We need a floor-standing six-axis robot arm for the catalogue. It's for small machine shops and training labs that load lathes, stack castings and teach handling, mostly with no robot specialist in the building. It has to carry 20 kg at the flange, with the load's centre up to 80 mm ahead of the flange face and 80 mm off its axis, and reach 1,667 mm from the waist axis to the wrist centre. I want ±0.1 mm repeatability, at least 300° of turn at the waist, 140°/s or more on the three big axes and 300°/s on the wrist axes. If the power drops out it must hold its load in any pose. If the control runs away, the three big axes have to stop before they tear their cables. Every arm also ships with a demonstration tool, counted in the 20 kg: it spots a golf ball, picks it up, sets it down and chips it with a shortened wedge.

It'll stand indoors in dust and some oil mist, 0 to 45 °C. It bolts to the floor plate our customers already have, four M16 on a 324 mm square, and takes standard tools on an ISO 9409-1-50-4-M6 flange. Keep it under 250 kg with the tool, because that's what their lifting gear handles. Our existing cabinet drives it: 200 V three-phase, 1 kW mean draw, and there's 5 bar of air.

Plan on 1,500 a year and about €9,000 to build, without the cabinet. We're a machining and assembly shop and buy our castings in. We can't grind gear teeth and we can't cut bevel gears, so work round that.

# The design

**What the load asks of six joints**

1. The worst pose is stretched out level. The load's centre then lies about 1.71 m from the shoulder: 20 × 9.81 × 1.71 = 336 N m. I estimate the links at 39, 29, 17 and 6 kg, at 0.4, 0.8, 1.2 and 1.5 m, which adds 68.2 × 9.81 = 669 N m. The shoulder must hold about 1,000 N m, the elbow about 310.
2. At the wrist, the load's centre is √(180² + 80²) = 197 mm from the bend axis, so 39 N m, or about 41 with the wrist itself. Twist needs 20 × 9.81 × 0.08 = 16 N m.
3. The waist carries no gravity torque. With an estimated 160 kg m² stretched out, reaching 165°/s in 0.5 s takes 160 × 2.88 / 0.5 = 920 N m.

| Axis | Needs, N m | Motor × ratio, before losses | Reducer rating, N m | Speed |
|---|---|---|---|---|
| Waist | 920 | 12 × 143.3 = 1,720 | 980 | 165°/s |
| Shoulder | 1,000 | 12 × 145 = 1,740 | 1,225 | 165°/s |
| Elbow | 310 | 4 × 135 = 540 | 412 | 175°/s |
| Roll | 41 | 1.27 × 70 = 89 | own spur gears | 350°/s |
| Bend | 41 | 1.27 × 70 = 89 | 25 × 3.5 = 87.5 | 340°/s |
| Twist | 16 | 1.27 × 50 = 63.5 | 25 | 520°/s |

**Carrying 1,000 N m without a counterweight**

4. A counterweight at 0.5 m that cancels half of the links' moment would weigh 669 / 2 / (9.81 × 0.5) = 68 kg. The arm comes to 223 kg, so that breaks the 250 kg limit. A 145:1 cycloidal reducer carries the whole moment instead.
5. The upper arm is one-sided. A second cheek would have to pass outside the shoulder motor, whose back is 286 mm to the right of the waist axis. The reducers' own bearings take the tilting instead. The waist's 1,300 N m peak passes through the shoulder bearing, rated at 2,940, and the elbow bearing, rated at 1,666. The waist bearing, rated at 2,450, takes the shoulder's 1,800 N m peak plus 111 × 9.81 × 0.15 = 163 N m.
6. The upper arm is 142 mm wide at its waist. Counting only the solid flanks beside its cable channel, about 31 × 36 mm each, the section modulus at the arm's edge, 71 mm out, is 59 cm³. The shoulder's 1,800 N m peak gives 30 MPa, where sand-cast A356-T6 bears some 60 in fatigue. The waist's peak also bends it sideways; that sum is still to be done.
7. Ten M12 screws on a 124 mm circle hold it. At 40 kN each and a friction of 0.15 they pass 10 × 40 × 0.15 × 62 = 3,720 N m.

**Getting cables through joints that turn**

8. An outside loop at the waist would have to take up 340° at about 200 mm radius, or 1.2 m of cable. I use a hollow reducer with a fixed pipe of 50 mm bore. The motor therefore stands beside the axis and drives through gears of 24 and 86 teeth.
9. The harness loops outside the shoulder and elbow, and runs under a sheet cover between them. The elbow turns 188° between its links: the loop ends its opening, and the wrist coming down to the turret ends its folding.
10. The roll axis lies 100 mm above the elbow axis. The elbow motor reaches 45 mm up and the spindle's tube starts at 77.5 mm, so the harness passes over the motor into the spindle.

**A wrist without home-cut bevel gears**

11. Concentric shafts from behind the elbow would need bevel gears in the wrist, which we can't cut. Each wrist axis gets its own motor near its joint.
12. Laid crosswise, the bend motor needs 120 + 25 = 145 mm with its shaft, before any reducer, and the forearm is 144 mm over its cheeks. It lies lengthwise and drives a bought 20:1 hypoid gearbox, then spur gears of 20, 66 and 70 teeth.
13. The twist motor sits inside the wrist body behind a strain wave gearhead. Its lead winds on a 56 mm drum as the wrist bends, so it bends and isn't twisted.
14. Play decides the repeatability. Each bend mesh has 0.02 mm: 0.04 / 52.5 rad is 2.6 arcmin, and the gearbox's 3 arcmin add 3 / 3.5. At the flange, 100 mm out, that makes ±0.05 mm. An eccentric idler axle and a sliding gearbox set the two meshes. The five fine gears go out for flank grinding.

**Stopping a runaway**

15. Steel pins in urethane bushes meet lugs about 2° past the limits of the first three axes. The waist's cast steel lug is meant to bend at an estimated 55 kN, and is then renewed.

**Materials and making at 1,500 a year**

- Base: grey iron, sand cast. It doesn't move, so its mass costs no torque.
- Moving links: aluminium A356. Every 10 kg at the elbow costs the shoulder 10 × 9.81 × 0.77 = 76 N m.
- The €9,000 aim decides the tooling. Turret, upper arm, elbow housing, forearm and wrist body are sand cast, because metal dies for such large or cored shapes would have to be paid off over 1,500 a year. The five coreless covers and cases are gravity die cast. They need draft, and stock on machined faces, 2.5 mm as a rule.
- The fork's two bearing seats are bored in one pass, and so are the wrist body's.
- Gears: 16MnCr5, turned, hobbed and case-hardened.
- Pipe, spindle, trunnion, idler axle and stop pins: turned 42CrMo4.
- Hood: injection-moulded ABS, 3 mm thick, drawn to the rear.
- Sheet covers and brackets: laser cut, bent where needed.
- Tool: a 10 mm 6061 plate carries camera, suction cup and club holder. Two set screws bear on a flat on the club's shaft, which keeps its face square.

**Bought**

- Two equal 3 kW motors, one of 1 kW and three of 400 W, all with brakes and absolute encoders. Few sizes serve the cost.
- Three cycloidal reducers, the hypoid gearbox and the gearhead.
- A 60 × 156 × 20 crossed roller bearing for the roll axis, made to order.
- O-rings at the cycloidal reducers, the hypoid gearbox and the motors, and lip seals on pipe, spindle and wrist journals.

**Assembly and service**

1. Bolt waist reducer and pipe to the base, add the centre gear and stop, then lower the turret on.
2. Fit the waist motor, shoulder reducer and shoulder motor, then the upper arm.
3. Build the elbow on the bench, bolt it on and add the gear case.
4. Build the forearm with wrist, spindle and roll gears; its gear cover closes the gearbox.
5. Lay the harnesses, fit the covers and hood, grease, and set the zero marks.
6. In service, plug pairs part the harness in the elbow and forearm, and grease ports serve the gear rooms, one of the elbow's from behind its side cover. The links aren't dowelled to their reducers, so a changed reducer means setting the zero marks anew.

**Check against the brief**

- 20 kg at the stated offset: met by the drives at rest, on the ratings above. Roll's last teeth carry 41 / 0.0875 = 470 N, some 95 MPa at the root; case-hardened steel bears over 400. The tilting load on the twist gearhead's output bearing is to be tested, as I have no rating for it. The makers must first give that, and the reducers' peak ratings.
- Reach: met, 150 + 770 + √(740² + 100²) = 1,667 mm.
- Repeatability ±0.1 mm: to be tested. Bend play alone takes ±0.05; the other axes' must be added.
- Waist turn: met, 340°.
- Speeds: met, 165°/s at the slowest big axis and 340°/s at the slowest wrist axis.
- Holding without power: met on brake ratings. Shoulder 12 × 145 = 1,740 N m, elbow 5 × 135 = 675, roll and bend 91, twist 65.
- Runaway stops: to be tested; none has been crashed. The shoulder's must take 0.5 × 121 kg m² × 2.88² = 500 J, or 46 kN even over its bush's whole 11 mm. Its pin and seat, and those of the waist and elbow, have to be worked out first.
- Mass: met, 223 kg with the tool.
- Floor plate: met, four 18 mm holes on a 324 mm square.
- Tool flange: met, four M6 on a 50 mm circle. Pressed into the flange, the locating pin would stand 6 mm out of the face, and tools without a dowel hole couldn't seat. It is pressed into the golf tool's adapter instead, which leaves the flange flat with its hole open.
- 200 V: met by all six motors. 1 kW mean draw: to be tested. 5 bar of air: met, the unions take 10.
- Dust, oil mist and temperature: to be tested. The connector plate and the elbow's covers first need gaskets, which aren't in the model yet.
- Golf demonstration: to be tested. The tool weighs an estimated 3 kg.
- €9,000: not costed. Shared motor sizes, sand castings and bought reducers serve it.

Still open:

- With the elbow fully folded, a rolled wrist can touch the turret, so the controller must keep out of that corner. A runaway won't, so the elbow's stop for folding has to come sooner.
- With the golf tool on, bend must stay within 115°, a limit still to be set in the cell's program.
- The tool's cable and hose hang in an outside loop that can snag; it needs a guide on the forearm.

design.py (build123d, millimetres) builds the pieces and their assembly, and ends with product, the parts list, where each made piece names the folder of its shop programs. Part 1 of 5:

FILE: design.py
"""Six-axis industrial robot arm, 20 kg payload and 1667 mm reach, with a camera and golf tool.

Each link has its own frame on its joint: x forward, y to the robot's left, z up.
Castings are drawn in their link's frame; turned, sheet and bought pieces about their own z.
"""
import math
from bisect import bisect
from collections import namedtuple
from dataclasses import dataclass, replace
from functools import cache
from itertools import accumulate

from build123d import *


# ---------------------------------------------------------------- axes
SHOULDER_X, SHOULDER_Z = 150, 525
ARM_LENGTH = 770
ELBOW_OFFSET = 100
FOREARM_LENGTH = 740
WRIST_LENGTH = 100
# The elbow is counted between its two links, from square. Folded, it ends where the wrist has come down to the turret;
# opened, where its outside cable loop would have to pass under the upper arm.
POSE = {"waist": 0, "shoulder": -40, "elbow": -27, "roll": 32, "bend": -72, "twist": 0}
RANGE = {"waist": (-170, 170), "shoulder": (-90, 160), "elbow": (-80, 108),
         "roll": (-200, 200), "bend": (-140, 140), "twist": (-450, 450)}

BASE = Rot(0, 0, 90)
TURRET = BASE * Rot(0, 0, POSE["waist"])
ARM = TURRET * Pos(SHOULDER_X, 0, SHOULDER_Z) * Rot(0, POSE["shoulder"], 0)
HOUSING = ARM * Pos(0, 0, ARM_LENGTH) * Rot(0, -POSE["elbow"], 0)
FOREARM = HOUSING * Pos(0, 0, ELBOW_OFFSET) * Rot(POSE["roll"], 0, 0)
WRIST = FOREARM * Pos(FOREARM_LENGTH, 0, 0) * Rot(0, -POSE["bend"], 0)
FLANGE = WRIST * Pos(WRIST_LENGTH, 0, 0) * Rot(POSE["twist"], 0, 0)
LINK = {"base": BASE, "turret": TURRET, "upper arm": ARM, "elbow housing": HOUSING,
        "forearm": FOREARM, "wrist": WRIST, "flange": FLANGE}
X, Y, Z = Vector(1, 0, 0), Vector(0, 1, 0), Vector(0, 0, 1)

# ---------------------------------------------------------------- shop standards
STOCK = 2.5  # on cast faces that are machined
DRAFT = 1.2
LEAD_IN = 0.5
EDGE_BREAK = 0.3  # on the cut edges that a hand or a cable meets; it isn't drawn
SEAL_CONE = (2, 3.5)  # rise and length of the cone that leads a shaft into its lip seal, DIN 3760
PLAY = 0.04  # off a spigot's diameter
PRESS, RING_PRESS = 0.03, 0.02  # by which a hub or pin is tight, and a bearing's outer ring, which sits against a shoulder
STOP_PRESS = 0.05  # by which a steel stop pin is tight in its aluminium seat, which widens as it warms
GASKET_SHEET, GASKET = 1, 0.85  # as cut, and squeezed
FOAM_SHEET, FOAM = 3, 2  # likewise; so soft that the left cover's free nose presses it
BACKLASH, FINE_BACKLASH = 0.04, 0.01  # off each gear's teeth; fine in the last stages of roll and bend
DRAW = 0.5  # by which a shaft ends short, so that its screw clamps what sits on it
END_ROOM = 1  # ahead of a motor's shaft, in a socket that has a bearing of its own
SHIM = 0.5  # sets the end play of the wrist; chosen from 0.2 to 0.8
PITCH = {3: 0.5, 4: 0.7, 5: 0.8, 6: 1, 8: 1.25, 10: 1.5, 12: 1.75, 16: 2}
CLEARANCE = {3: 3.4, 4: 4.5, 5: 5.5, 6: 6.6, 8: 9, 10: 11, 12: 13.5, 16: 17.5}
COUNTERBORE = {4: 8, 5: 10, 6: 11, 8: 15, 10: 18, 12: 20, 16: 26}
HEAD = {3: (5.5, 2.5), 4: (7, 3), 5: (8.5, 4), 6: (10, 5), 8: (13, 6), 10: (16, 8), 12: (18, 10), 16: (24, 14)}  # ISO 4762: head, key
LOW_HEAD = {8: (5, 5)}  # DIN 7984: height, key
KEY = {14: (5, 2.3), 24: (8, 3.3)}  # DIN 6885 by shaft: width, depth in the hub
UP = (Align.CENTER, Align.CENTER, Align.MIN)
DOWN = (Align.CENTER, Align.CENTER, Align.MAX)


@dataclass(frozen=True)
class Holes:
    """Like holes. They start at points and run against way; kind is drill, tap, sink, ream, bore or fit."""
    points: list
    way: Vector
    d: float
    depth: float
    kind: str = "drill"
    cored: float = 0  # diameter that is open before this cut
    through: bool = False
    in_line: bool = False  # bored from its other end, with the seat that lies there

    @property
    def pitch(self):
        return FINE_PITCH if self.d >= UNION_THREAD and self.depth <= PLATE else PITCH[self.d]

    @property
    def tap_drill(self):
        return round(self.d - self.pitch + 0.01, 1)

    def seen_from(self, place):
        back = Plane(place).to_local_coords
        return replace(self, points=[back(Vector(p)) for p in self.points], way=back(self.way) - back(Vector()))


@dataclass(frozen=True)
class Screws:
    """Like cap screws. Points lie on the tapped face, way leads to the heads, grip is what they clamp."""
    link: str
    size: int
    length: int
    points: list
    way: Vector
    grip: float
    sink: float = 0  # depth of the counterbore
    wall: float = 0  # thickness of a piece that is tapped right through
    washer: float = 0  # thickness of the sealing washer under each head
    low: bool = False  # with low heads

    @property
    def tapped(self):
        depth = self.wall or math.ceil(self.length - self.grip - self.washer + 2 * PITCH[self.size])
        return Holes(self.points, self.way, self.size, depth, "tap", through=bool(self.wall))

    def lifted(self, height):
        return [Vector(p) + self.way * height for p in self.points]

    @property
    def clear(self):
        return Holes(self.lifted(self.grip), self.way, CLEARANCE[self.size], self.grip, through=True)

    @property
    def sunk(self):
        return Holes(self.lifted(self.grip + self.sink), self.way, COUNTERBORE[self.size], self.sink, "sink")


def seat(point, way=Z, turn=0):
    """The place of a piece whose own z lies along way."""
    across = Y if abs(way.X) > 0.5 else X
    return Plane(Vector(point), across, way).location * Rot(0, 0, turn)


def spot(place, x=0, y=0, z=0):
    return (place * Pos(x, y, z)).position


def polar(radius, angle):
    return radius * math.cos(math.radians(angle)), radius * math.sin(math.radians(angle))


def spaced(count, first=0):
    return [first + 360 * k / count for k in range(count)]


def ring(place, diameter, angles):
    return [spot(place, *polar(diameter / 2, a)) for a in angles]


CORNERS = spaced(4, 45)

# ---------------------------------------------------------------- motors and reducers
Motor = namedtuple("Motor", "side length flange spigot circle screw shaft reach cap leads", defaults=[False])
LARGE = Motor(130, 270, 14, 110, 145, 8, 24, 60, 52)
MEDIUM = Motor(90, 190, 10, 80, 100, 6, 14, 35, 38)
SMALL = Motor(60, 120, 7, 50, 70, 5, 14, 25, 22)
TWIST = SMALL._replace(leads=True)  # no plug could be reached inside the wrist
MOTOR_NAMES = {LARGE: "Large", MEDIUM: "Elbow", SMALL: "Small", TWIST: "Twist"}
SPIGOT_HEIGHT = 3
SHAFT_COLLAR = 7
SOCKET_BACK = {LARGE: (190, 244), MEDIUM: (110, 166), SMALL: (32, 110), TWIST: (32,)}  # power and encoder, behind the flange
SOCKET_HEIGHT = {LARGE: 8, MEDIUM: 4, SMALL: 1, TWIST: 1}

Reducer = namedtuple("Reducer", "outside flange spigot depth body height carrier sleeve")
WAIST = Reducer(272, 58, 215, 6, 272, 63, 190, 100)
SHOULDER = Reducer(236, 22, 190, 20, 192, 53, 160, 40)
ELBOW = Reducer(190, 14, 160, 22, 156, 33, 120, 28)
PILOT = 3  # depth of a carrier in its link
INPUT_RECESS = 2  # of an input gear's end under the carrier's face
GENERATOR_FLOOR = 5  # between the twist motor's shaft and the head of the wave generator's screw


class Gear(namedtuple("Gear", "module teeth width shift backlash", defaults=[BACKLASH])):
    @property
    def tip(self):
        return self.module * (self.teeth + 2 + 2 * self.shift)

    def centres(self, mate):
        return self.module * (self.teeth + mate.teeth) / 2

    def meshes(self, mate, toward, turn=0):
        """The angle of a mate that lies in the direction toward."""
        return toward + 180 + (180 + (toward - turn) * self.teeth) / mate.teeth


CENTRE_GEAR, WAIST_PINION = Gear(2, 86, 16, 0), Gear(2, 24, 20, 0)
ROLL_PINION, ROLL_WHEEL = Gear(1, 14, 16, 0.3), Gear(1, 98, 12, -0.3)
# Roll shafts are sorted by tooth thickness, and each gearbox gets the thickest that turns freely.
ROLL_SHAFT, ROLL_GEAR = Gear(1.25, 14, 21, 0.3, FINE_BACKLASH), Gear(1.25, 140, 18, -0.3, FINE_BACKLASH)
BEND_PINION, BEND_IDLER, BEND_GEAR = (Gear(1.5, teeth, width, 0, FINE_BACKLASH) for teeth, width in ((20, 18), (66, 16), (70, 16)))
# The bend's play is set at its tightest place: the idler's eccentric axle closes one mesh, then the gearbox slides up to close the other.
IDLER_THROW, GEARBOX_SLIDE = 0.2, 0.3  # each way
RATIO = {"waist": 40, "shoulder": 145, "elbow": 135, "bend": 20, "twist": 50}  # of the bought units

# Bearings and lip seals: bore, outside, width
SHAFT_BEARING, IDLER_BEARING, WRIST_BEARING, ROLL_BEARING = (12, 28, 8), (17, 40, 12), (50, 72, 12), (60, 156, 20)
PIPE_SEAL, TUBE_SEAL, NECK_SEAL, WRIST_SEAL = (60, 80, 8), (45, 62, 8), (100, 120, 12), (50, 72, 8)
HUB_WASHER, BONDED_SEAL = (12.3, 21, 2), (8.7, 14, 1)
SNAP_RING = (76.6, 1.7, 2.55)  # of the wrist bearing 6910NR: diameter, and its two faces under the bearing's
# The idler's bearing lies in the middle of the teeth, between a shoulder and a circlip DIN 472 40 x 1.75
Circlip = namedtuple("Circlip", "thickness groove slot back lug hole gap")
CIRCLIP = Circlip(1.75, 42.5, 1.85, 3.9, 5.8, 2.5, 7)
IDLER_GAP, IDLER_SHOULDER, IDLER_HUB = 1, (BEND_IDLER.width - IDLER_BEARING[2]) / 2, (50, 5)
CIRCLIP_Z, IDLER_SHIM = IDLER_SHOULDER + IDLER_BEARING[2], IDLER_GAP + IDLER_SHOULDER
# A stop is a solid pin, pressed deep into its casting, in a urethane buffer: pin, depth of its seat, buffer, buffer's length
Stop = namedtuple("Stop", "pin seat buffer length")
STOP, SHOULDER_STOP = Stop(22, 34, 32, 16), Stop(26, 45, 48, 22)
STRETCH = 0.4  # by which rubber is tight on a pin or in a clamp
CLAMP_BORE, BUNDLE = 37, 15  # a clamp, and the bare harness in the clamp's rubber insert
EARTH_COLLAR, EARTH_LUG, EARTH_NUT, EARTH_SHANK = 3.5, 0.8, 5, 8  # heights along an earth stud
SADDLE_SPAN, SADDLE_WIDTH, SADDLE_WALL = 64, 16, 2

# ---------------------------------------------------------------- base
FOOT_SIDE, FOOT_HEIGHT, FOOT_HOLES = 390, 22, 324  # hole pattern
DRUM_R, DRUM_HEIGHT, DRUM_WALL, DRUM_ROOF = 187, 245, 9, 222
BOX_REAR, BOX_HALF = -232, 95
WINDOW_HALF, WINDOW_LOW, WINDOW_HIGH = 72, 28, 216
SHEET, PLATE = 3, 5
PLATE_SIZE, PLATE_Z = (174, 226), 124
PLATE_OUT = BOX_REAR - PLATE
PLATE_SEAT = seat((PLATE_OUT, 0, PLATE_Z), X)
SOCKET_SEATS = [seat((PLATE_OUT, 42, z), -X) for z in (172, 72)]  # power, signal
SOCKET_CUTOUTS, SOCKET_SPANS, MODULE_PITCH = [(36, 82), (36, 60)], (96, 74), 18
BATTERY_SEAT, BATTERY_CUTOUT, BATTERY_SPAN = seat((PLATE_OUT, -30, 168), -X), (74, 74), 84
AIR_INLET = seat((PLATE_OUT, -5, 39), -X)
UNION_THREAD = 12
BOARD_SIZE, BOARD_HOLES, BOARD_THICKNESS, STANDOFF = (78, 72), (68, 62), 1.6, 10
BOARD_SEAT = seat((BOX_REAR + STANDOFF, -29, 85), X)
ROOF_HOLES_R, WAIST_STOP_R = 163, 170
# In a runaway the stop's steel lug bends at about 55 kN, takes 940 J in some 30 degrees, and is then renewed.
WAIST_STOP = (44, 124, 20, 20, 57)  # depth, length, foot height, lug width, lug height
LIFTING_HOLES = (250, 352)  # for four eye bolts DIN 580 M12, which come out once the robot stands
DRAIN_R, DRAIN_Z, DRAIN_FACE, DRAIN_D = 86, 232, 179, 6  # the waist's grease leaves under the reducer, through the roof
BASE_MARK, MARK_SIZE = (0, WAIST.outside / 2 + 5), (5, 8, 0.5)  # the waist's zero mark lies flush with the roof
NOTCH_Y, NOTCH_Z = 178, (170, 205)
Bracket = namedtuple("Bracket", "sheet radius width foot holes height")
CABLE_BRACKET, HOOD_BRACKET = Bracket(SHEET, 3, 24, 42, (18, 33), 150), Bracket(6, 12, 30, 58, (33, 49), 268)
TIE_HOLES, TIE_HOLE = (113, 141), 7
BASE_BRACKET = seat((-112, 18, DRUM_ROOF), -Z, -90)

# ---------------------------------------------------------------- turret
TABLE_R, TABLE_LOW, TABLE_TOP, DECK = 143, 305, 357, 385
TURRET_PARTING = 26
SHELF_R, SHELF_LOW, KEEL_LOW = 230, 362, 336
SHELF_HOLES = (412, (135, 147, 159, 171))  # circle and angles of the threads for the user's equipment
CABLE_WAY, STOP_LUG_TOP = 44, 62
# Dry pockets under the ear and in the keel, open downward outside the gear room's seal: corners and roof
TURRET_POCKETS = [([(124, -44, 8), (212, -26, 8), (212, 10, 8), (124, 25, 8)], 352),
                  ([(-122, 12, 6), (-146, 12, 6), (-141, -28, 6), (-114, -44, 6)], 356)]
EAR_R, EAR_RIGHT, EAR_LEFT, EAR_FACE, EAR_WALL = 130, -50, 32, 35, 15
WAIST_SEAT = seat((0, 0, TABLE_LOW), -Z)
WAIST_MOTOR_ANGLE = 225
WAIST_MOTOR_XY = polar(CENTRE_GEAR.centres(WAIST_PINION), WAIST_MOTOR_ANGLE)
WAIST_MOTOR = seat((*WAIST_MOTOR_XY, DECK), -Z)
CENTRE_GEAR_Z, GEAR_ROOF, PINION_FLOOR = 327, 347, 313
SHOULDER_SEAT = seat((SHOULDER_X, EAR_FACE, SHOULDER_Z), Y)
SHOULDER_MOTOR_Y = -16
SHOULDER_MOTOR = seat((SHOULDER_X, SHOULDER_MOTOR_Y, SHOULDER_Z), Y, 180)
TURRET_BRACKET = seat((-24, 4, DECK), Z, 180)
HOOD_BRACKET_SEAT = seat((-168, 11, DECK), Z)
DECK_CLAMP = seat((-104, 88, DECK), Z, -25)
# The deck is faced clear of the ear and its rib.
DECK_FACING = [(-300, -180, 0), (70, -180, 0), (70, -64, 0), (2, -64, 12), (2, 20, 26), (-54, 20, 0), (-54, 72, 0), (70, 72, 0), (70, 220, 0), (-300, 220, 0)]
HOOD_LEFT, HOOD_RIGHT, HOOD_TOP, HOOD_FRONT, HOOD_WALL, HOOD_BEVEL = 37, -157, 680, 70, 3, 12
HOOD_BACK = [(-176, DECK), (-226, 545), (-170, 677)]  # corners of the curved back
HOOD_WINDOW = (-142, -84, 480)  # rear edge, front edge, top
HOOD_ROUND = HOOD_WALL / 2  # inside, where two walls meet; outside it is one wall more

# ---------------------------------------------------------------- upper arm
HUB_R, WAIST_HALF, HEAD_R = 114, 71, 98
ARM_INNER, ARM_RELIEF, ARM_PARTING, ARM_CROWN, ARM_OUTER = 108, 125, 146, 150, 183
HUB_SEAT, HUB_FACE = EAR_FACE + SHOULDER.height, 172
HEAD_SEAT, HEAD_FACE = 125, 190
CHANNEL_HALF, CHANNEL_FLOOR, CHANNEL_ENDS = 27, 147, (184, 686)
COVER_HALF, COVER_SHEET, COVER_FLAT, COVER_RAMP, COVER_ANGLE = 50, 2, (278, 578), 78, 25
COVER_CLAMP = 66  # along the ramp
SHOULDER_STOP_R, SHOULDER_STOP_Y, ELBOW_STOP_R, STOP_BOSS = 150, 65, 115, 19
ELBOW_STOP_ANGLES = (0, 37)  # forward of the arm's middle: one pin ends the opening, the other the folding
ELBOW_STOPS = [(x, ARM_LENGTH + z) for x, z in (polar(ELBOW_STOP_R, a - 90) for a in ELBOW_STOP_ANGLES)]
RIB_CROSSING = 397
ARM_EARTH = seat((0, CHANNEL_FLOOR - 1.5, RIB_CROSSING), Y)
ARM_FACING = (200, 690)  # the cable cover's seat
GATE_FLAT = 2.5 - HUB_R  # where the runner is milled off
ARM_GROOVES = [(0, 86, 103, 80), (ARM_LENGTH, 67, 85, 115)]  # round the reducer seats: z, radii, y of the mouth
# Machined pads: x, z, radius, y and the way they face.
ARM_PADS = [(0, 0, 82, HUB_FACE, 1), (0, ARM_LENGTH, 66, HEAD_FACE, 1), (0, 0, 108, HUB_SEAT - PILOT, -1), (0, ARM_LENGTH, 69, HEAD_SEAT - PILOT, -1),
            (0, SHOULDER_STOP_R, 41, SHOULDER_STOP_Y, -1), *((x, z, STOP_BOSS + 1, HEAD_SEAT - PILOT, -1) for x, z in ELBOW_STOPS)]
# Pockets between the crossed ribs of the inner face: corners and floor.
ARM_POCKETS = [([(-52, 222, 9), (52, 222, 9), (0, 385, 8)], 137), ([(0, 410, 8), (52, 572, 9), (-52, 572, 9)], 137),
               ([(61, 235, 7), (59, 552, 7), (9, RIB_CROSSING, 60)], 137), ([(-61, 235, 7), (-9, RIB_CROSSING, 60), (-59, 552, 7)], 137),
               ([(33, 123, 9), (84, 100, 9), (69, 208, 9), (33, 208, 9)], ARM_PARTING), ([(-84, 100, 9), (-33, 123, 9), (-33, 208, 9), (-69, 208, 9)], ARM_PARTING),
               ([(30, 584, 9), (62, 584, 9), (68, 644, 9), (30, 672, 9)], ARM_PARTING), ([(-62, 584, 9), (-30, 584, 9), (-30, 684, 9), (-74, 700, 9)], ARM_PARTING),
               ([(-21, 584, 8), (21, 584, 8), (21, 632, 8), (-21, 632, 8)], 138)]

# ---------------------------------------------------------------- elbow housing and roll gearbox
HOUSING_REAR, HOUSING_FRONT, HOUSING_LOW, HOUSING_TOP = -116, 100, -73, 213
HOUSING_LEFT, HOUSING_RIGHT, HOUSING_PARTING, HOUSING_WALL = 85, -115, 66, 8
BOSS_R, BOSS_FACE, ELBOW_MOTOR_Y = 100, HEAD_SEAT - ELBOW.height, 42
ELBOW_SEAT = seat((0, BOSS_FACE, 0), Y)
ELBOW_MOTOR = seat((0, ELBOW_MOTOR_Y, 0), Y, 180)
SLOPE_FOOT, SLOPE_ANGLE = 120, 40  # the sloping rear face: its lower edge, and its lean
SLOPE = Pos(HOUSING_REAR, 0, SLOPE_FOOT) * Rot(0, SLOPE_ANGLE, 0) * seat((0, 2, 60), -X)
SLOPE_WAY = Plane(SLOPE).z_dir
REAR_COVER, REAR_WINDOW, REAR_PAD = (136, 88), (104, 60), 2
REAR_SEAT = SLOPE * Pos(0, 0, REAR_PAD)
TOOL_SOCKET = REAR_SEAT * Pos(-4, 10, SHEET)
AIR_OUTLET = REAR_SEAT * Pos(-22, -16, SHEET)
ENTRY = seat((-30, HOUSING_LEFT + 2, 130), Y, -45)
ENTRY_HOLE, ENTRY_SPAN, ENTRY_HEIGHT = 38, 58, 14
ENTRY_FACING = [(-ENTRY_SPAN / 2, 0, 12), (0, -1, 27), (ENTRY_SPAN / 2, 0, 12), (0, 1, 27)]
TIE_POST, TIE_POST_LENGTH = seat((20, ELBOW_MOTOR_Y + 4, 82), -Y), 60
SIDE_POST = (-104, HOUSING_RIGHT, 112)  # stands in for a screw of the side cover, and holds the camera cable
OVERRUN, LUG_ANGLE = 2, 22  # from a limit until the buffer touches; width of a stop lug
LUG_LEAD = OVERRUN + math.degrees(math.asin(STOP.buffer / 2 / ELBOW_STOP_R))
FOLDED_LUG, OPENED_LUG = ELBOW_STOP_ANGLES[1] - 90 - RANGE["elbow"][0] + LUG_LEAD, ELBOW_STOP_ANGLES[0] + 270 - RANGE["elbow"][1] - LUG_LEAD
ELBOW_LUGS = [(FOLDED_LUG, FOLDED_LUG + LUG_ANGLE), (OPENED_LUG - LUG_ANGLE, OPENED_LUG)]
SIDE_FOOT, SIDE_CROWN = (-97, 85, -54, 194, 28), (-46, 62, -40, 100, 16)  # of the side cover's pyramid
MOTOR_PAD = (-95, -29, 64, 136)
FRONT_WINDOW = (-99, 32, 60, 140)  # cored in the housing for the spindle and for the pad, which stays as cast
SIDE_RIM, SIDE_TOP, SIDE_WALL = 9, -182, 5
SIDE_POST_LENGTH = 45
SIDE_CLIP = seat(SIDE_POST, -Y, 180) * Pos(14, 0, SIDE_RIM + SIDE_POST_LENGTH)
CASE_FLOOR, CASE_SPLIT, CASE_FRONT = 112, 155, 190
CASE_OUTLINE = [(103, 54, 14), (103, 160, 14), (56, 223, 14), (-106, 223, 14),
                (-154, 176, 14), (-154, 114, 14), (-107, -4, 14), (49, -4, 14)]
ROLL_MOTOR_X, ROLL_MOTOR_Y = 73, -62
ROLL_MOTOR = seat((ROLL_MOTOR_X, ROLL_MOTOR_Y, ELBOW_OFFSET), X, 90)
FIRST_CENTRES, SECOND_CENTRES = ROLL_PINION.centres(ROLL_WHEEL), ROLL_SHAFT.centres(ROLL_GEAR)
SHAFT_ANGLE = math.degrees(math.acos((SECOND_CENTRES ** 2 + ROLL_MOTOR_Y ** 2 - FIRST_CENTRES ** 2)
                                     / (2 * SECOND_CENTRES * ROLL_MOTOR_Y)))
SHAFT_Y, SHAFT_RISE = polar(SECOND_CENTRES, SHAFT_ANGLE)
SHAFT_Z = ELBOW_OFFSET + SHAFT_RISE
ROLL_GEAR_X, SPINDLE_X = 135, 94
TOP_CLIP = seat((130, 35, 223), Z, 90)

# ---------------------------------------------------------------- forearm and wrist
NECK_X, THROAT_X = 192, 621
# x, half width, underside, top, fullness (2 is round)
FOREARM_ROWS = [(NECK_X - 8, 62, -62, 62, 2), (300, 61, -61, 61, 2), (345, 62, -64, 62, 2.2), (395, 68, -78, 66, 5),
                (440, 69, -82, 67, 7), (540, 69, -82, 68, 7), (THROAT_X + 5, 69, -71, 71, 7)]
FOREARM_WALL, NECK_FLANGE = 6, 26
CHEEK_IN, CHEEK_OUT, COVER_OUT = 50, 72, 104
LEFT_CHEEK = [(394, 0, 500), (397, -59, 14), (600, -59, 300), (786, -45, 42), (789, 0, 30), (786, 45, 42), (600, 59, 300), (397, 59, 14)]
LEFT_ROOM = [(404, -45, 8), (600, -45, 200), (779, -38, 36), (779, 38, 36), (600, 45, 200), (404, 45, 8)]
FOAM_WINDOW, COVER_SPACER = [(x, z - math.copysign(2, z) * (x < FOREARM_LENGTH), r) for x, z, r in LEFT_ROOM], (5.3, 8, FOAM)
RIGHT_CHEEK = [(528, 0, 300), (530, -42, 20), (615, -68, 60), (808, -68, 42), (811, 0, 400), (808, 68, 42), (615, 68, 60), (530, 42, 20)]
RIGHT_ROOM = [(541, -33, 12), (617, -57, 50), (798, -57, 45), (798, 57, 45), (617, 57, 50), (541, 33, 12)]
FOREARM_WINDOW = (407, 608, 33)  # rear, front, half height
IDLER_X = FOREARM_LENGTH - BEND_GEAR.centres(BEND_IDLER)
PINION_X = IDLER_X - BEND_IDLER.centres(BEND_PINION)
GEARBOX_Y, GEARBOX_SPIGOT, GEARBOX_NECK, GEARBOX_DROP = -56, 36, 41, 41
GEARBOX_SEAT = seat((PINION_X, GEARBOX_Y, 0), -Y)
BEND_MOTOR = seat((PINION_X - GEARBOX_NECK, GEARBOX_Y + GEARBOX_DROP, 0), X)
BRIDGE_SEAT, BRIDGE_SIZE, BRIDGE_SPAN = seat((450, CHEEK_OUT, 0), Y), (14, 85), 76
WRIST_HALF, WRIST_REAR, WRIST_FRONT, WRIST_BORE, WRIST_SPIGOT = 47, -99, 35, 26, 6
# The twist motor's lead is tied to a drum on the trunnion, winds on it as the wrist bends, and rolls in a U under the left cover
LEAD_D, LEAD_Y, LEAD_DRUM = 6, 88, 56
LEAD_TIE, LEAD_GAP, LEAD_GAP_WIDTH = 75, (107, 138), 20  # angles on the drum: the tie, and the centres of the gap that the lead comes out by
LEAD_CLIPS = [seat((630, CHEEK_OUT, z), Y, turn) for z, turn in ((-33, 90), (17, -90))]
GEARHEAD_SEAT = seat((WRIST_FRONT, 0, 0), X)
GEARHEAD_SPIGOT, GEARHEAD_FLANGE, GEARHEAD_BODY = 80, 12, 84
TWIST_MOTOR = seat((WRIST_FRONT - PILOT, 0, 0), X)
FLANGE_D, FLANGE_HEIGHT, FLANGE_RECESS, FLANGE_CIRCLE = 63, 12, 31.5, 50  # ISO 9409-1-50-4-M6
FLANGE_SEAT = seat((-FLANGE_HEIGHT, 0, 0), X)
GEARHEAD_HEIGHT = WRIST_LENGTH - FLANGE_HEIGHT - WRIST_FRONT

# ---------------------------------------------------------------- golf tool
ADAPTER_LENGTH, ADAPTER_PILOT, TOOL_PLATE = 52, 4, 10
TOOL_FACE = ADAPTER_LENGTH + TOOL_PLATE
ADAPTER_SEAT = seat((-ADAPTER_PILOT, 0, 0), X)
TOOL_PLATE_SEAT = seat((ADAPTER_LENGTH, 0, 0), X)
CAMERA_SEAT, CAMERA_SIZE = seat((TOOL_FACE, 0, 80), X, 90), (62, 56, 85)
SUCTION_SEAT, SUCTION_LENGTH = seat((TOOL_FACE, 0, 34), X, 90), 235
HOLDER_SEAT, HOLDER_SIZE = seat((TOOL_FACE, 0, -72), X), (56, 76, 95)
CLUB_D, CLUB_DEPTH, CLUB_LENGTH = 20, 60, 390
CLUB_FLAT = 8  # from the shaft's axis; the set screws bear on it and keep the face square

# ---------------------------------------------------------------- turned pieces: (diameter, length) from z = 0, outside and inside
Turned = namedtuple("Turned", "outside inside track", defaults=[0])  # track: the diameter that enters a lip seal
CABLE_PIPE = Turned([(88, 6), (PIPE_SEAL[0] - PLAY, 135)], [(50, 141)], PIPE_SEAL[0])
CENTRE_GEAR_BLANK = Turned([(CENTRE_GEAR.tip, CENTRE_GEAR.width)], [(70, CENTRE_GEAR.width)])
WAIST_PINION_BLANK = Turned([(WAIST_PINION.tip, WAIST_PINION.width), (40, 33 + DRAW)], [(LARGE.shaft, LARGE.reach - SHAFT_COLLAR + DRAW)])
ROLL_PINION_BLANK = Turned([(25, 25), (12, 13), (ROLL_PINION.tip, ROLL_PINION.width)], [(SMALL.shaft - RING_PRESS, 20)])
ROLL_WHEEL_BLANK = Turned([(28, 4), (ROLL_WHEEL.tip, ROLL_WHEEL.width), (28, 3)], [(14, 19)])
JOURNAL = SHAFT_BEARING[0] + 0.01  # m5
ROLL_SHAFT_BLANK = Turned([(JOURNAL, 8), (14 + PRESS, 21), (ROLL_SHAFT.tip, ROLL_SHAFT.width), (14.5, 1), (JOURNAL, 8)], [])
ROLL_GEAR_BLANK = Turned([(ROLL_GEAR.tip, ROLL_GEAR.width), (100, 2)], [(160, 9), (60, 11)])
SPINDLE = Turned([(TUBE_SEAL[0], 41), (ROLL_BEARING[0], 40), (NECK_SEAL[0], 17), (60 - PLAY, 6)], [(36, 46), (50, 58)], TUBE_SEAL[0])
BEND_PINION_BLANK = Turned([(BEND_PINION.tip, BEND_PINION.width)], [(14 - PRESS, BEND_PINION.width)])
BEND_IDLER_BLANK = Turned([(BEND_IDLER.tip, BEND_IDLER.width), IDLER_HUB],
                          [(35, IDLER_SHOULDER), (IDLER_BEARING[1] - RING_PRESS, BEND_IDLER.width + IDLER_HUB[1] - IDLER_SHOULDER)])
WRIST_JOURNAL, WRIST_PILOT = WRIST_BEARING[0], (WRIST_BORE - PLAY / 2, WRIST_SPIGOT)
BEND_GEAR_BLANK = Turned([(BEND_GEAR.tip, BEND_GEAR.width), (56, 2), (WRIST_JOURNAL, CHEEK_OUT - WRIST_HALF), WRIST_PILOT], [(90, 10)], WRIST_SEAL[0])
IDLER_PILOT, IDLER_JOURNAL, IDLER_HEXAGON = 16, IDLER_BEARING[0] - PLAY / 4, (19, 3)
IDLER_PILOT_LENGTH, IDLER_JOURNAL_LENGTH, IDLER_HEAD = 6, IDLER_SHIM + IDLER_BEARING[2], (22, 4)
IDLER_AXLE_LENGTH = IDLER_PILOT_LENGTH + IDLER_JOURNAL_LENGTH + IDLER_HEAD[1]
IDLER_AXLE = Turned([(IDLER_PILOT - PLAY / 2, IDLER_PILOT_LENGTH), (17.5, IDLER_JOURNAL_LENGTH), IDLER_HEAD],
                    [(9, IDLER_AXLE_LENGTH)])  # before its journal is ground off centre
TRUNNION = Turned([WRIST_PILOT, (WRIST_JOURNAL, CHEEK_OUT - WRIST_HALF + SHIM), (LEAD_DRUM, 23 - SHIM)], [(20, 12), (26, 24), (49, 18)], WRIST_SEAL[0])
TOOL_FLANGE = Turned([(FLANGE_D, FLANGE_HEIGHT)], [(24, 6), (FLANGE_RECESS, 6)])
TOOL_ADAPTER = Turned([(FLANGE_RECESS - PLAY / 2, ADAPTER_PILOT), (FLANGE_D, ADAPTER_LENGTH), (FLANGE_RECESS - PLAY / 2, ADAPTER_PILOT)],
                      [(20, ADAPTER_LENGTH + 2 * ADAPTER_PILOT)])
SHAFT_KEY = (5, 14, 19.5, 3)  # width, length, middle and depth on the roll shaft

# ---------------------------------------------------------------- screws
# Class 12.9, and 10.9 with a low head. All but the hood's go in with thread lock, which isn't drawn
RAMPS = [Pos(0, ARM_OUTER, z) * Rot(-way * COVER_ANGLE, 0, 0) * seat((0, 0, way * COVER_CLAMP), -Y)
         for z, way in zip(COVER_FLAT, (-1, 1))]  # the clamps under the arm cover's raised ends
SCREWS = {
    "Waist carrier screw": Screws("base", 12, 40, ring(WAIST_SEAT * Pos(0, 0, WAIST.height), 140, spaced(9)), -Z, 20),
    "Pipe screw": Screws("base", 5, 16, ring(seat((0, 0, DRUM_ROOF)), 74, CORNERS), -Z, 6),
    "Base bracket screw": Screws("base", 6, 12, [spot(BASE_BRACKET, x) for x in CABLE_BRACKET.holes], -Z, SHEET),
    "Waist stop screw": Screws("base", 16, 45, ring(seat((0, 0, DRUM_HEIGHT)), 2 * ROOF_HOLES_R, (-15, 15)), Z, WAIST_STOP[2], sink=1.5, wall=32),
    "Drain screw": Screws("base", 12, 16, [(DRAIN_FACE, 0, DRAIN_Z)], X, 0, washer=HUB_WASHER[2]),
    "Connector plate screw": Screws("base", 5, 12, [(BOX_REAR, y, PLATE_Z + z) for y in (-80, 80) for z in (-100, 0, 100)], -X, PLATE),
    "Socket screw": Screws("base", 4, 8, [p for s, span in zip(SOCKET_SEATS, SOCKET_SPANS) for p in ring(s, span, (90, 270))]
                           + ring(BATTERY_SEAT, BATTERY_SPAN, (90, 270)), -X, 4, wall=PLATE),
    "Board screw": Screws("base", 3, 6, [spot(BOARD_SEAT, *p.position) for p in GridLocations(*BOARD_HOLES, 2, 2)], X, BOARD_THICKNESS),
    "Centre gear screw": Screws("turret", 6, 20, ring(seat((0, 0, CENTRE_GEAR_Z)), 86, spaced(6)), Z, 9, sink=7),
    "Waist case screw": Screws("turret", 10, 55, ring(seat((0, 0, TABLE_LOW)), 244, (35, 57, 79, 101, 123, 145, 167, 280, 300, 320)), Z, 39, sink=41),
    "Waist motor screw": Screws("turret", 8, 25, ring(WAIST_MOTOR, LARGE.circle, CORNERS), Z, LARGE.flange),
    "Waist pinion screw": Screws("turret", 8, 20, [spot(WAIST_MOTOR, z=LARGE.reach)], -Z, 2 + DRAW),
    "Shoulder case screw": Screws("turret", 10, 40, ring(SHOULDER_SEAT, 214, spaced(12, 15)), Y, SHOULDER.flange),
    "Shoulder motor screw": Screws("turret", 8, 25, ring(SHOULDER_MOTOR, LARGE.circle, CORNERS), -Y, LARGE.flange),
    "Shoulder input screw": Screws("turret", 8, 60, [spot(SHOULDER_MOTOR, z=LARGE.reach)], Y, HUB_SEAT - INPUT_RECESS - SHOULDER_MOTOR_Y - LARGE.reach),
    "Turret bracket screw": Screws("turret", 6, 12, [spot(TURRET_BRACKET, x) for x in CABLE_BRACKET.holes], Z, SHEET),
    "Hood bracket screw": Screws("turret", 6, 16, [spot(HOOD_BRACKET_SEAT, x) for x in HOOD_BRACKET.holes], Z, HOOD_BRACKET.sheet),
    "Deck clamp screw": Screws("turret", 5, 12, ring(DECK_CLAMP, SADDLE_SPAN, (0, 180)), Z, SADDLE_WALL),
    "Hood screw": Screws("turret", 5, 8, [spot(HOOD_BRACKET_SEAT, z=z) for z in (55, 256)], -X, HOOD_WALL, wall=HOOD_BRACKET.sheet),
    "Shoulder hub screw": Screws("upper arm", 12, 100, ring(seat((0, HUB_SEAT, 0), Y), 124, [a + 21 * k for a in (90, 270) for k in range(-2, 3)]), Y,
                                 HUB_FACE - HUB_SEAT, washer=HUB_WASHER[2]),
    "Elbow hub screw": Screws("upper arm", 12, 80, ring(seat((0, HEAD_SEAT, ARM_LENGTH), Y), 84, [a + 32 * k for a in (0, 180) for k in (-1, 0, 1)]), Y,
                              HEAD_FACE - HEAD_SEAT, washer=HUB_WASHER[2]),
    "Arm cover screw": Screws("upper arm", 8, 16, [(x, ARM_OUTER, z) for x in (-40, 40) for z in (296, 560)], Y, COVER_SHEET),
    "Lower clamp screw": Screws("upper arm", 5, 10, ring(RAMPS[0], SADDLE_SPAN, (0, 180)), -Plane(RAMPS[0]).z_dir, COVER_SHEET, wall=8),
    "Upper clamp screw": Screws("upper arm", 5, 10, ring(RAMPS[1], SADDLE_SPAN, (0, 180)), -Plane(RAMPS[1]).z_dir, COVER_SHEET, wall=8),
    "Elbow case screw": Screws("elbow housing", 8, 30, ring(ELBOW_SEAT, 176, spaced(12, 15)), Y, ELBOW.flange),
    "Elbow motor screw": Screws("elbow housing", 6, 20, ring(ELBOW_MOTOR, MEDIUM.circle, CORNERS), -Y, MEDIUM.flange),
    "Elbow input screw": Screws("elbow housing", 5, 50, [spot(ELBOW_MOTOR, z=MEDIUM.reach)], Y, 40, sink=6),
    "Side cover screw": Screws("elbow housing", 6, 20, [(x, HOUSING_RIGHT, z) for x, z in (
        (-100, -57), (-38, -61), (26, -61), (90, -59), (91, 30), (91, 150), (90, 199), (26, 201), (-38, 201), (-100, 197), (-104, 28))], -Y, SIDE_RIM),
    "Rear cover screw": Screws("elbow housing", 5, 12, [spot(REAR_SEAT, *p.position) for p in GridLocations(120, 72, 2, 2)], SLOPE_WAY, SHEET, wall=14),
    "Entry clamp screw": Screws("elbow housing", 6, 25, ring(ENTRY, ENTRY_SPAN, (0, 180)), Y, ENTRY_HEIGHT, wall=12),
    "Gear case screw": Screws("elbow housing", 8, 25, ring(seat((HOUSING_FRONT, 0, ELBOW_OFFSET), X), 140, (-135, -95, -35, 35, 65, 95)), X, 11,
                              sink=1, wall=16, washer=BONDED_SEAL[2]),
    "Roll motor screw": Screws("elbow housing", 5, 16, ring(ROLL_MOTOR, SMALL.circle, CORNERS), -X, SMALL.flange),
    "Roll pinion screw": Screws("elbow housing", 5, 45, [spot(ROLL_MOTOR, z=SMALL.reach)], X, 34),
    "Gear cover screw": Screws("elbow housing", 6, 40, [(CASE_SPLIT, y, z) for y, z in (
        (91, 58), (91, 156), (50, 211), (-25, 211), (-102, 212), (-142, 172), (-142, 117), (-99, 8), (-45, 8), (44, 8))], X, 28, sink=7),
    "Roll bearing screw": Screws("elbow housing", 6, 20, ring(seat((CASE_SPLIT + ROLL_BEARING[2], 0, ELBOW_OFFSET), X), 142, spaced(8, 22.5)), X, 8, sink=7),
    "Top clip screw": Screws("elbow housing", 5, 12, [spot(TOP_CLIP, -14)], Z, 3),
    "Side clip screw": Screws("elbow housing", 5, 12, [spot(SIDE_CLIP, -14)], -Y, 3),
    "Forearm screw": Screws("forearm", 8, 65, ring(seat((NECK_X, 0, 0), X), 82, spaced(8)), -X, 48),
    "Gearbox screw": Screws("forearm", 5, 20, ring(GEARBOX_SEAT, 50, CORNERS), -Y, 10, sink=6),
    "Bend motor screw": Screws("forearm", 5, 16, ring(BEND_MOTOR, SMALL.circle, CORNERS), -X, SMALL.flange),
    "Bend pinion screw": Screws("forearm", 5, 12, [(PINION_X, -CHEEK_OUT - 1 - BEND_PINION.width + DRAW, 0)], -Y, 1.2 + DRAW),
    "Idler screw": Screws("forearm", 8, 40, [(IDLER_X, -CHEEK_OUT + IDLER_PILOT_LENGTH + DRAW, -IDLER_THROW)], -Y, IDLER_AXLE_LENGTH + DRAW,
                          wall=16 - DRAW, low=True),
    "Bridge screw": Screws("forearm", 4, 10, ring(BRIDGE_SEAT, BRIDGE_SPAN, (90, 270)), Y, COVER_SHEET),
    "Lead clip screw": Screws("forearm", 5, 12, [spot(place, -14) for place in LEAD_CLIPS], Y, 3),
    "Left cover screw": Screws("forearm", 5, 25, [(x, CHEEK_OUT, z) for x in (414, 585) for z in (-51, 51)], Y, 16, sink=16),
    "Right cover screw": Screws("forearm", 4, 25, [(x, -CHEEK_OUT, s * z) for x, z in ((540, 36), (630, 62), (712, 62), (790, 50)) for s in (-1, 1)], -Y, 18, sink=14),
    "Bend gear screw": Screws("wrist", 6, 45, ring(seat((0, -WRIST_HALF, 0), -Y), 37, spaced(6)), -Y, 33, wall=14),
    "Trunnion screw": Screws("wrist", 5, 40, ring(seat((0, WRIST_HALF, 0), Y), 37, (45, 115, 225, 315)), Y, 30, wall=14),  # fits one way
    "Gearhead screw": Screws("wrist", 6, 25, ring(GEARHEAD_SEAT, 107, CORNERS), X, GEARHEAD_FLANGE),
    "Twist motor screw": Screws("wrist", 5, 16, ring(TWIST_MOTOR, SMALL.circle, CORNERS), -X, SMALL.flange),
    "Wave generator screw": Screws("wrist", 5, 16, [spot(TWIST_MOTOR, z=TWIST.reach)], X, GENERATOR_FLOOR),
    "Flange screw": Screws("flange", 4, 16, ring(FLANGE_SEAT, 46, (75, 105, 165, 195, 255, 285)), X, 7, sink=5),
    "Tool screw": Screws("flange", 6, 70, ring(seat((0, 0, 0), X), FLANGE_CIRCLE, CORNERS), X, TOOL_FACE, wall=FLANGE_HEIGHT),
    "Camera screw": Screws("flange", 4, 16, ring(CAMERA_SEAT, 36, (0, 180)), -X, TOOL_PLATE),
    "Holder screw": Screws("flange", 6, 20, ring(HOLDER_SEAT, 38, (0, 180)), -X, TOOL_PLATE),
}

# ---------------------------------------------------------------- dowels, grease ports and set screws
# Of two pins in a joint, the second is a diamond pin, relieved toward the first.
DOWEL_D, DOWEL_LENGTH, DIAMOND_LAND = 6, 12, 1.6
CASE_DOWELS = [(HOUSING_FRONT, 20, 195), (HOUSING_FRONT, -75, 15)]
COVER_DOWELS = [(CASE_SPLIT, 72, 182), (CASE_SPLIT, -122, 62)]
FLANGE_DOWEL, PLATE_DOWEL = ([(x, FLANGE_CIRCLE / 2, 0)] for x in (0, ADAPTER_LENGTH))
FIXTURE_HOLE = 7  # holds a casting on the mill
PORT = 8  # thread of a grease port; inlet and outlet lie on opposite sides of each reducer, and at waist and shoulder a third port vents
ARM_PORTS = Holes([(x, HUB_FACE, 0) for x in (-52, 52)], Y, PORT, 26, "tap", through=True)
HEAD_PORT = Holes([(0, HEAD_FACE, ARM_LENGTH)], Y, PORT, 22, "tap", through=True)
WAIST_VENT = Holes([(-30, 80, DECK)], Z, PORT, 12, "tap")
WAIST_INLET = Holes([(WAIST_MOTOR_XY[0], -124, 334)], -Y, PORT, 19, "tap", through=True)
SHOULDER_OUTLET = Holes([(SHOULDER_X, SHOULDER_MOTOR_Y, SHOULDER_Z - 78)], -Y, PORT, 12, "tap")
ELBOW_PORT = Holes([(-25, ELBOW_MOTOR_Y + 4, 66)], -Y, PORT, 12, "tap")
ROLL_PORTS = Holes([(CASE_FRONT, -50, 183), (CASE_FRONT, 0, 15)], X, PORT, 12, "tap")
BEND_PORTS = Holes([(765, -COVER_OUT, 0), (603, -COVER_OUT, -25)], -Y, PORT, 10, "tap", through=True)
CLUB_SET_SCREWS = Holes([(HOLDER_SIZE[0] / 2, 0, z) for z in (50, 80)], X, 8, 20, "tap", through=True)


def dowel_holes(points, way):
    return Holes(points, way, DOWEL_D, DOWEL_LENGTH / 2 + 1, "ream")


def bore(point, way, d, depth, kind="bore", cored=0, through=False, in_line=False):
    return Holes([Vector(point)], way, d, depth, kind, cored, through, in_line)


def grease_way(port, depth, through=True):
    return replace(port, d=port.tap_drill, depth=depth, kind="drill", through=through)


def stop_seats(stop, points, way):
    return Holes(points, way, stop.pin, stop.seat, "fit")


def tapped(*names):
    return {f"{name} threads": SCREWS[name].tapped for name in names}


def passed(*names):
    holes = {f"{name} seats": SCREWS[name].sunk for name in names if SCREWS[name].sink}
    return holes | {f"{name} holes": SCREWS[name].clear for name in names}


# ---------------------------------------------------------------- what is bored, drilled and tapped in each casting
BASE_HOLES = {
    "carrier pilot": bore((0, 0, DRUM_HEIGHT), Z, WAIST.carrier, PILOT, "fit"),
    "roof seat": bore((0, 0, DRUM_ROOF - STOCK), -Z, 290, STOCK),
    "pipe pilot": bore((0, 0, DRUM_ROOF), -Z, PIPE_SEAL[0], 20, "fit", through=True, in_line=True),
    "floor bolt seats": Holes([spot(p, z=FOOT_HEIGHT + 2) for p in GridLocations(FOOT_HOLES, FOOT_HOLES, 2, 2)], Z, 36, 2, "sink"),
    "floor bolt holes": Holes([spot(p, z=FOOT_HEIGHT) for p in GridLocations(FOOT_HOLES, FOOT_HOLES, 2, 2)], Z, 18, FOOT_HEIGHT, through=True),
    "roof threads": Holes(ring(seat((0, 0, DRUM_HEIGHT)), 2 * ROOF_HOLES_R, spaced(12, 15)[1:-1]), Z, 10, 14, "tap"),
    "roof fixture holes": Holes(ring(seat((0, 0, DRUM_HEIGHT)), 2 * ROOF_HOLES_R, CORNERS), Z, 8.5, 32, through=True),
    "zero mark seat": bore((*BASE_MARK, DRUM_HEIGHT), Z, 18, MARK_SIZE[2], "sink"),
    "eye bolt seats": Holes([spot(p, z=FOOT_HEIGHT + 2) for p in GridLocations(*LIFTING_HOLES, 2, 2)], Z, 32, 2, "sink"),
    "eye bolt threads": Holes([spot(p) for p in GridLocations(*LIFTING_HOLES, 2, 2)], -Z, 12, FOOT_HEIGHT + 2, "tap", through=True),
    "grease port seat": bore((DRAIN_FACE + 5, 0, DRAIN_Z), X, 22, 5, "sink"), "grease port": SCREWS["Drain screw"].tapped,
    "grease way": grease_way(SCREWS["Drain screw"].tapped, DRAIN_FACE - DRAIN_R, through=False),
    "grease drain": bore((DRAIN_R, 0, DRUM_HEIGHT - PILOT), Z, DRAIN_D, DRUM_HEIGHT - DRAIN_Z, "drill"),
    "foot fixture holes": Holes([spot(p, z=FOOT_HEIGHT + 2) for p in GridLocations(356, 250, 2, 2)], Z, FIXTURE_HOLE, FOOT_HEIGHT + 2, through=True),
    **passed("Waist carrier screw"), **tapped("Pipe screw", "Base bracket screw", "Connector plate screw", "Waist stop screw")}
TURRET_HOLES = {
    "waist reducer pilot": bore((0, 0, TABLE_LOW), -Z, WAIST.spigot, WAIST.depth + 1, "fit", 185),
    "pipe seal seat": bore((0, 0, GEAR_ROOF), -Z, PIPE_SEAL[1], PIPE_SEAL[2], "fit"),
    "pipe end room": bore((0, 0, GEAR_ROOF + PIPE_SEAL[2]), -Z, 64, 4),
    "cable way": bore((0, 0, GEAR_ROOF + PIPE_SEAL[2] + 4), -Z, CABLE_WAY, 32, through=True),
    "waist motor pilot": bore(WAIST_MOTOR.position, Z, LARGE.spigot, SPIGOT_HEIGHT + 1, "fit"),
    "pinion room": bore(spot(WAIST_MOTOR, z=SPIGOT_HEIGHT + 1), Z, 58, DECK - SPIGOT_HEIGHT - 1 - PINION_FLOOR),
    "vent": WAIST_VENT, "vent way": grease_way(WAIST_VENT, DECK - GEAR_ROOF),
    "grease inlet seat": bore(Vector(WAIST_INLET.points[0]) - Y * 6, -Y, 18, 6, "sink"), "grease inlet": WAIST_INLET,
    "grease outlet": SHOULDER_OUTLET, "grease way": grease_way(SHOULDER_OUTLET, 29),
    "equipment threads": Holes(ring(seat((0, 0, DECK)), *SHELF_HOLES), Z, 10, 14, "tap"),
    "stop seat": stop_seats(STOP, [(-WAIST_STOP_R, 0, TABLE_LOW)], -Z),
    "shoulder reducer pilot": bore(SHOULDER_SEAT.position, Y, SHOULDER.spigot, SHOULDER.depth + 2, "fit", 96),
    "shoulder motor seat": bore(spot(SHOULDER_MOTOR, z=-STOCK), -Y, 176, STOCK, cored=100),
    "shoulder motor pilot": bore(SHOULDER_MOTOR.position, -Y, LARGE.spigot, 29, "fit", 96, True, in_line=True),
    "fixture holes": Holes([(119, 80, TABLE_TOP), (150, -72, TABLE_TOP)], Z, FIXTURE_HOLE, TABLE_TOP - TABLE_LOW, through=True),
    **passed("Waist case screw"),
    **tapped("Waist motor screw", "Shoulder case screw", "Shoulder motor screw", "Turret bracket screw",
             "Hood bracket screw", "Deck clamp screw")}
ARM_HOLES = {
    "shoulder pilot": bore((0, HUB_SEAT - PILOT, 0), -Y, SHOULDER.carrier, PILOT, "fit", 70),
    "elbow pilot": bore((0, HEAD_SEAT - PILOT, ARM_LENGTH), -Y, ELBOW.carrier, PILOT, "fit", 44),
    "grease room": bore((0, ARM_PARTING, ARM_LENGTH), -Y, 40, 26),
    "fixture holes": Holes([(0, CHANNEL_FLOOR, z) for z in (280, 335, 460, 515, 565)], Y, FIXTURE_HOLE, 12, through=True),
    "earth seat": bore(spot(ARM_EARTH, z=1.5), Y, 15, 1.5, "sink"), "earth thread": bore(ARM_EARTH.position, Y, 5, EARTH_SHANK + 2, "tap"),
    "shoulder grease ports": ARM_PORTS, "elbow grease port": HEAD_PORT,
    "shoulder stop seat": stop_seats(SHOULDER_STOP, [(0, SHOULDER_STOP_Y, SHOULDER_STOP_R)], -Y),
    "elbow stop seats": stop_seats(STOP, [(x, HEAD_SEAT - PILOT, z) for x, z in ELBOW_STOPS], -Y),
    **passed("Shoulder hub screw", "Elbow hub screw"), **tapped("Arm cover screw")}

HOUSING_HOLES = {
    "reducer pilot": bore(ELBOW_SEAT.position, Y, ELBOW.spigot, ELBOW.depth + 2, "fit", 146),
    "motor pilot": bore(ELBOW_MOTOR.position, -Y, MEDIUM.spigot, 24, "fit", 70, True, in_line=True),
    "cable entry": bore(ENTRY.position, Y, ENTRY_HOLE, 12, through=True),
    "tie post seat": bore(spot(TIE_POST, z=2), -Y, 15, 2, "sink"),
    "tie post thread": bore(TIE_POST.position, -Y, 6, 12, "tap"),
    "grease port seat": bore(Vector(ELBOW_PORT.points[0]) - Y * 2, -Y, 15, 2, "sink"), "grease port": ELBOW_PORT,
    "grease way": grease_way(ELBOW_PORT, 22),
    "fixture holes": Holes([(x, HOUSING_LEFT, z) for x, z in ((15, 150), (-80, 108), (60, 140))], Y, FIXTURE_HOLE, HOUSING_WALL, through=True),
    "side post thread": replace(SCREWS["Side cover screw"], points=[SIDE_POST]).tapped,
    "dowels": dowel_holes(CASE_DOWELS, X),
    **tapped("Elbow case screw", "Elbow motor screw", "Side cover screw", "Rear cover screw", "Entry clamp screw", "Gear case screw")}
SIDE_COVER_HOLES = {"screw holes": replace(SCREWS["Side cover screw"], points=[*SCREWS["Side cover screw"].points, SIDE_POST]).clear}
GEAR_CASE_HOLES = {
    "seal seat": bore((CASE_FLOOR, 0, ELBOW_OFFSET), X, TUBE_SEAL[1], TUBE_SEAL[2], "fit"),
    "spindle way": bore((CASE_FLOOR - TUBE_SEAL[2], 0, ELBOW_OFFSET), X, 48, 4, through=True),
    "shaft bearing seat": bore((CASE_FLOOR, SHAFT_Y, SHAFT_Z), X, SHAFT_BEARING[1], SHAFT_BEARING[2], "fit"),
    "shaft end room": bore((CASE_FLOOR - SHAFT_BEARING[2], SHAFT_Y, SHAFT_Z), X, 23, 1),
    "motor pilot": bore(ROLL_MOTOR.position, -X, SMALL.spigot, SPIGOT_HEIGHT + 1, "fit"),
    "pinion way": bore(spot(ROLL_MOTOR, z=SPIGOT_HEIGHT + 1), -X, 28, 35, through=True),
    "housing dowels": dowel_holes(CASE_DOWELS, -X), "cover dowels": dowel_holes(COVER_DOWELS, X),
    **passed("Gear case screw"), **tapped("Roll motor screw", "Gear cover screw", "Top clip screw")}
GEAR_COVER_HOLES = {
    "roll bearing seat": bore((CASE_SPLIT, 0, ELBOW_OFFSET), -X, ROLL_BEARING[1], ROLL_BEARING[2], "fit", 108),
    "seal seat": bore((CASE_SPLIT + ROLL_BEARING[2], 0, ELBOW_OFFSET), -X, NECK_SEAL[1], 15, "fit", 108, True),
    "shaft bearing seat": bore((CASE_SPLIT, SHAFT_Y, SHAFT_Z), -X, SHAFT_BEARING[1], SHAFT_BEARING[2] + 0.3, "fit"),
    "shaft end room": bore((CASE_SPLIT + SHAFT_BEARING[2], SHAFT_Y, SHAFT_Z), -X, 23, 1.5),
    "dowels": dowel_holes(COVER_DOWELS, -X), "grease ports": ROLL_PORTS,
    "grease ways": grease_way(ROLL_PORTS, CASE_FRONT - CASE_SPLIT),
    **passed("Gear cover screw", "Roll bearing screw")}
# The two seats of the fork, and those of the wrist body, are each bored in one pass.
FORK_BORES, WRIST_BORES = ({f"{side} seat": bore((x, s * y, 0), Y * s, d, depth, "fit", through=True) for side, s in (("left", 1), ("right", -1))}
                           for x, y, d, depth in ((FOREARM_LENGTH, CHEEK_OUT - SNAP_RING[2], WRIST_BEARING[1] - RING_PRESS, 20), (0, WRIST_HALF, WRIST_BORE, 14)))
FOREARM_HOLES = {
    "spindle pilot": bore((NECK_X, 0, 0), -X, 60, 8, "fit", 50),
    **{f"{side} snap ring seat": bore((FOREARM_LENGTH, s * CHEEK_OUT, 0), Y * s, 77.5, SNAP_RING[2]) for side, s in (("left", 1), ("right", -1))},
    "gearbox seat": bore(spot(GEARBOX_SEAT, z=-STOCK), Y, 64, STOCK),
    "gearbox pilot": Holes([(PINION_X + s * GEARBOX_SLIDE, -CHEEK_OUT, 0) for s in (-1, 1)], -Y, GEARBOX_SPIGOT, 16, "fit", through=True),
    "gearbox screw seats": SCREWS["Gearbox screw"].sunk,
    "gearbox screw holes": replace(SCREWS["Gearbox screw"].clear, d=CLEARANCE[5] + 2 * GEARBOX_SLIDE),
    "idler pilot": bore((IDLER_X, -CHEEK_OUT, -IDLER_THROW), -Y, IDLER_PILOT, IDLER_PILOT_LENGTH + DRAW, "fit"),
    **tapped("Forearm screw", "Idler screw", "Bridge screw", "Lead clip screw", "Left cover screw", "Right cover screw")}
LEFT_COVER_HOLES = {"screw notches": replace(SCREWS["Left cover screw"].sunk, d=16, kind="bore", points=[
    p + Z * math.copysign(3, p.Z) for p in SCREWS["Left cover screw"].sunk.points]), "screw holes": SCREWS["Left cover screw"].clear}
RIGHT_COVER_HOLES = {"grease ports": BEND_PORTS, **passed("Right cover screw")}
WRIST_HOLES = {
    "gearhead pilot": bore(GEARHEAD_SEAT.position, X, GEARHEAD_SPIGOT, PILOT + 0.5, "fit", 64),
    **tapped("Bend gear screw", "Trunnion screw", "Gearhead screw")}

# ---------------------------------------------------------------- places and holes of the smaller pieces
PIPE_SEAT = seat((0, 0, DRUM_ROOF - 6))
CENTRE_GEAR_SEAT = seat((0, 0, CENTRE_GEAR_Z))
ROLL_GEAR_SEAT, SPINDLE_SEAT = seat((ROLL_GEAR_X, 0, 0), X), seat((SPINDLE_X, 0, 0), X)
ROLL_BEARING_SEAT = seat((CASE_SPLIT, 0, 0), X)
BEND_GEAR_SEAT, TRUNNION_PLACE = seat((0, -CHEEK_OUT - 2 - BEND_GEAR.width, 0), Y), seat((0, WRIST_HALF - WRIST_SPIGOT, 0), Y)
WAIST_STOP_SEAT = seat((ROOF_HOLES_R, 0, DRUM_HEIGHT))


def local(holes, place):
    return {name: group.seen_from(place) for name, group in holes.items()}


def forearm_screw_holes(x, depth, way):
    return replace(SCREWS["Forearm screw"].clear, points=SCREWS["Forearm screw"].lifted(NECK_X - x), way=way, depth=depth)


PIPE_HOLES = local(passed("Pipe screw"), PIPE_SEAT)
CENTRE_GEAR_HOLES = local(passed("Centre gear screw"), CENTRE_GEAR_SEAT)
ROLL_GEAR_HOLES = local({"screw holes": forearm_screw_holes(ROLL_GEAR_X + 9, 11, -X)}, ROLL_GEAR_SEAT)
SPINDLE_HOLES = local({"screw holes": forearm_screw_holes(NECK_X, 17, X)}, SPINDLE_SEAT)
BEND_GEAR_HOLES = local(passed("Bend gear screw"), BEND_GEAR_SEAT)
IDLER_HOLES = {"lightening holes": Holes(ring(seat((0, 0, BEND_IDLER.width)), 68, spaced(8)), Z, 16, BEND_IDLER.width, through=True)}
TRUNNION_HOLES = local(passed("Trunnion screw"), TRUNNION_PLACE)
LEAD_GAP_FLOOR = 38
DRUM_TIE_HOLE = {"tie hole": Holes([(*polar(LEAD_DRUM / 2, LEAD_TIE), 41)], Vector(polar(1, LEAD_TIE)), 4, 4, through=True)}
PINION_HOLE = {"screw hole": Holes([(0, 0, 54)], Z, CLEARANCE[5], SCREWS["Roll pinion screw"].grip, through=True)}
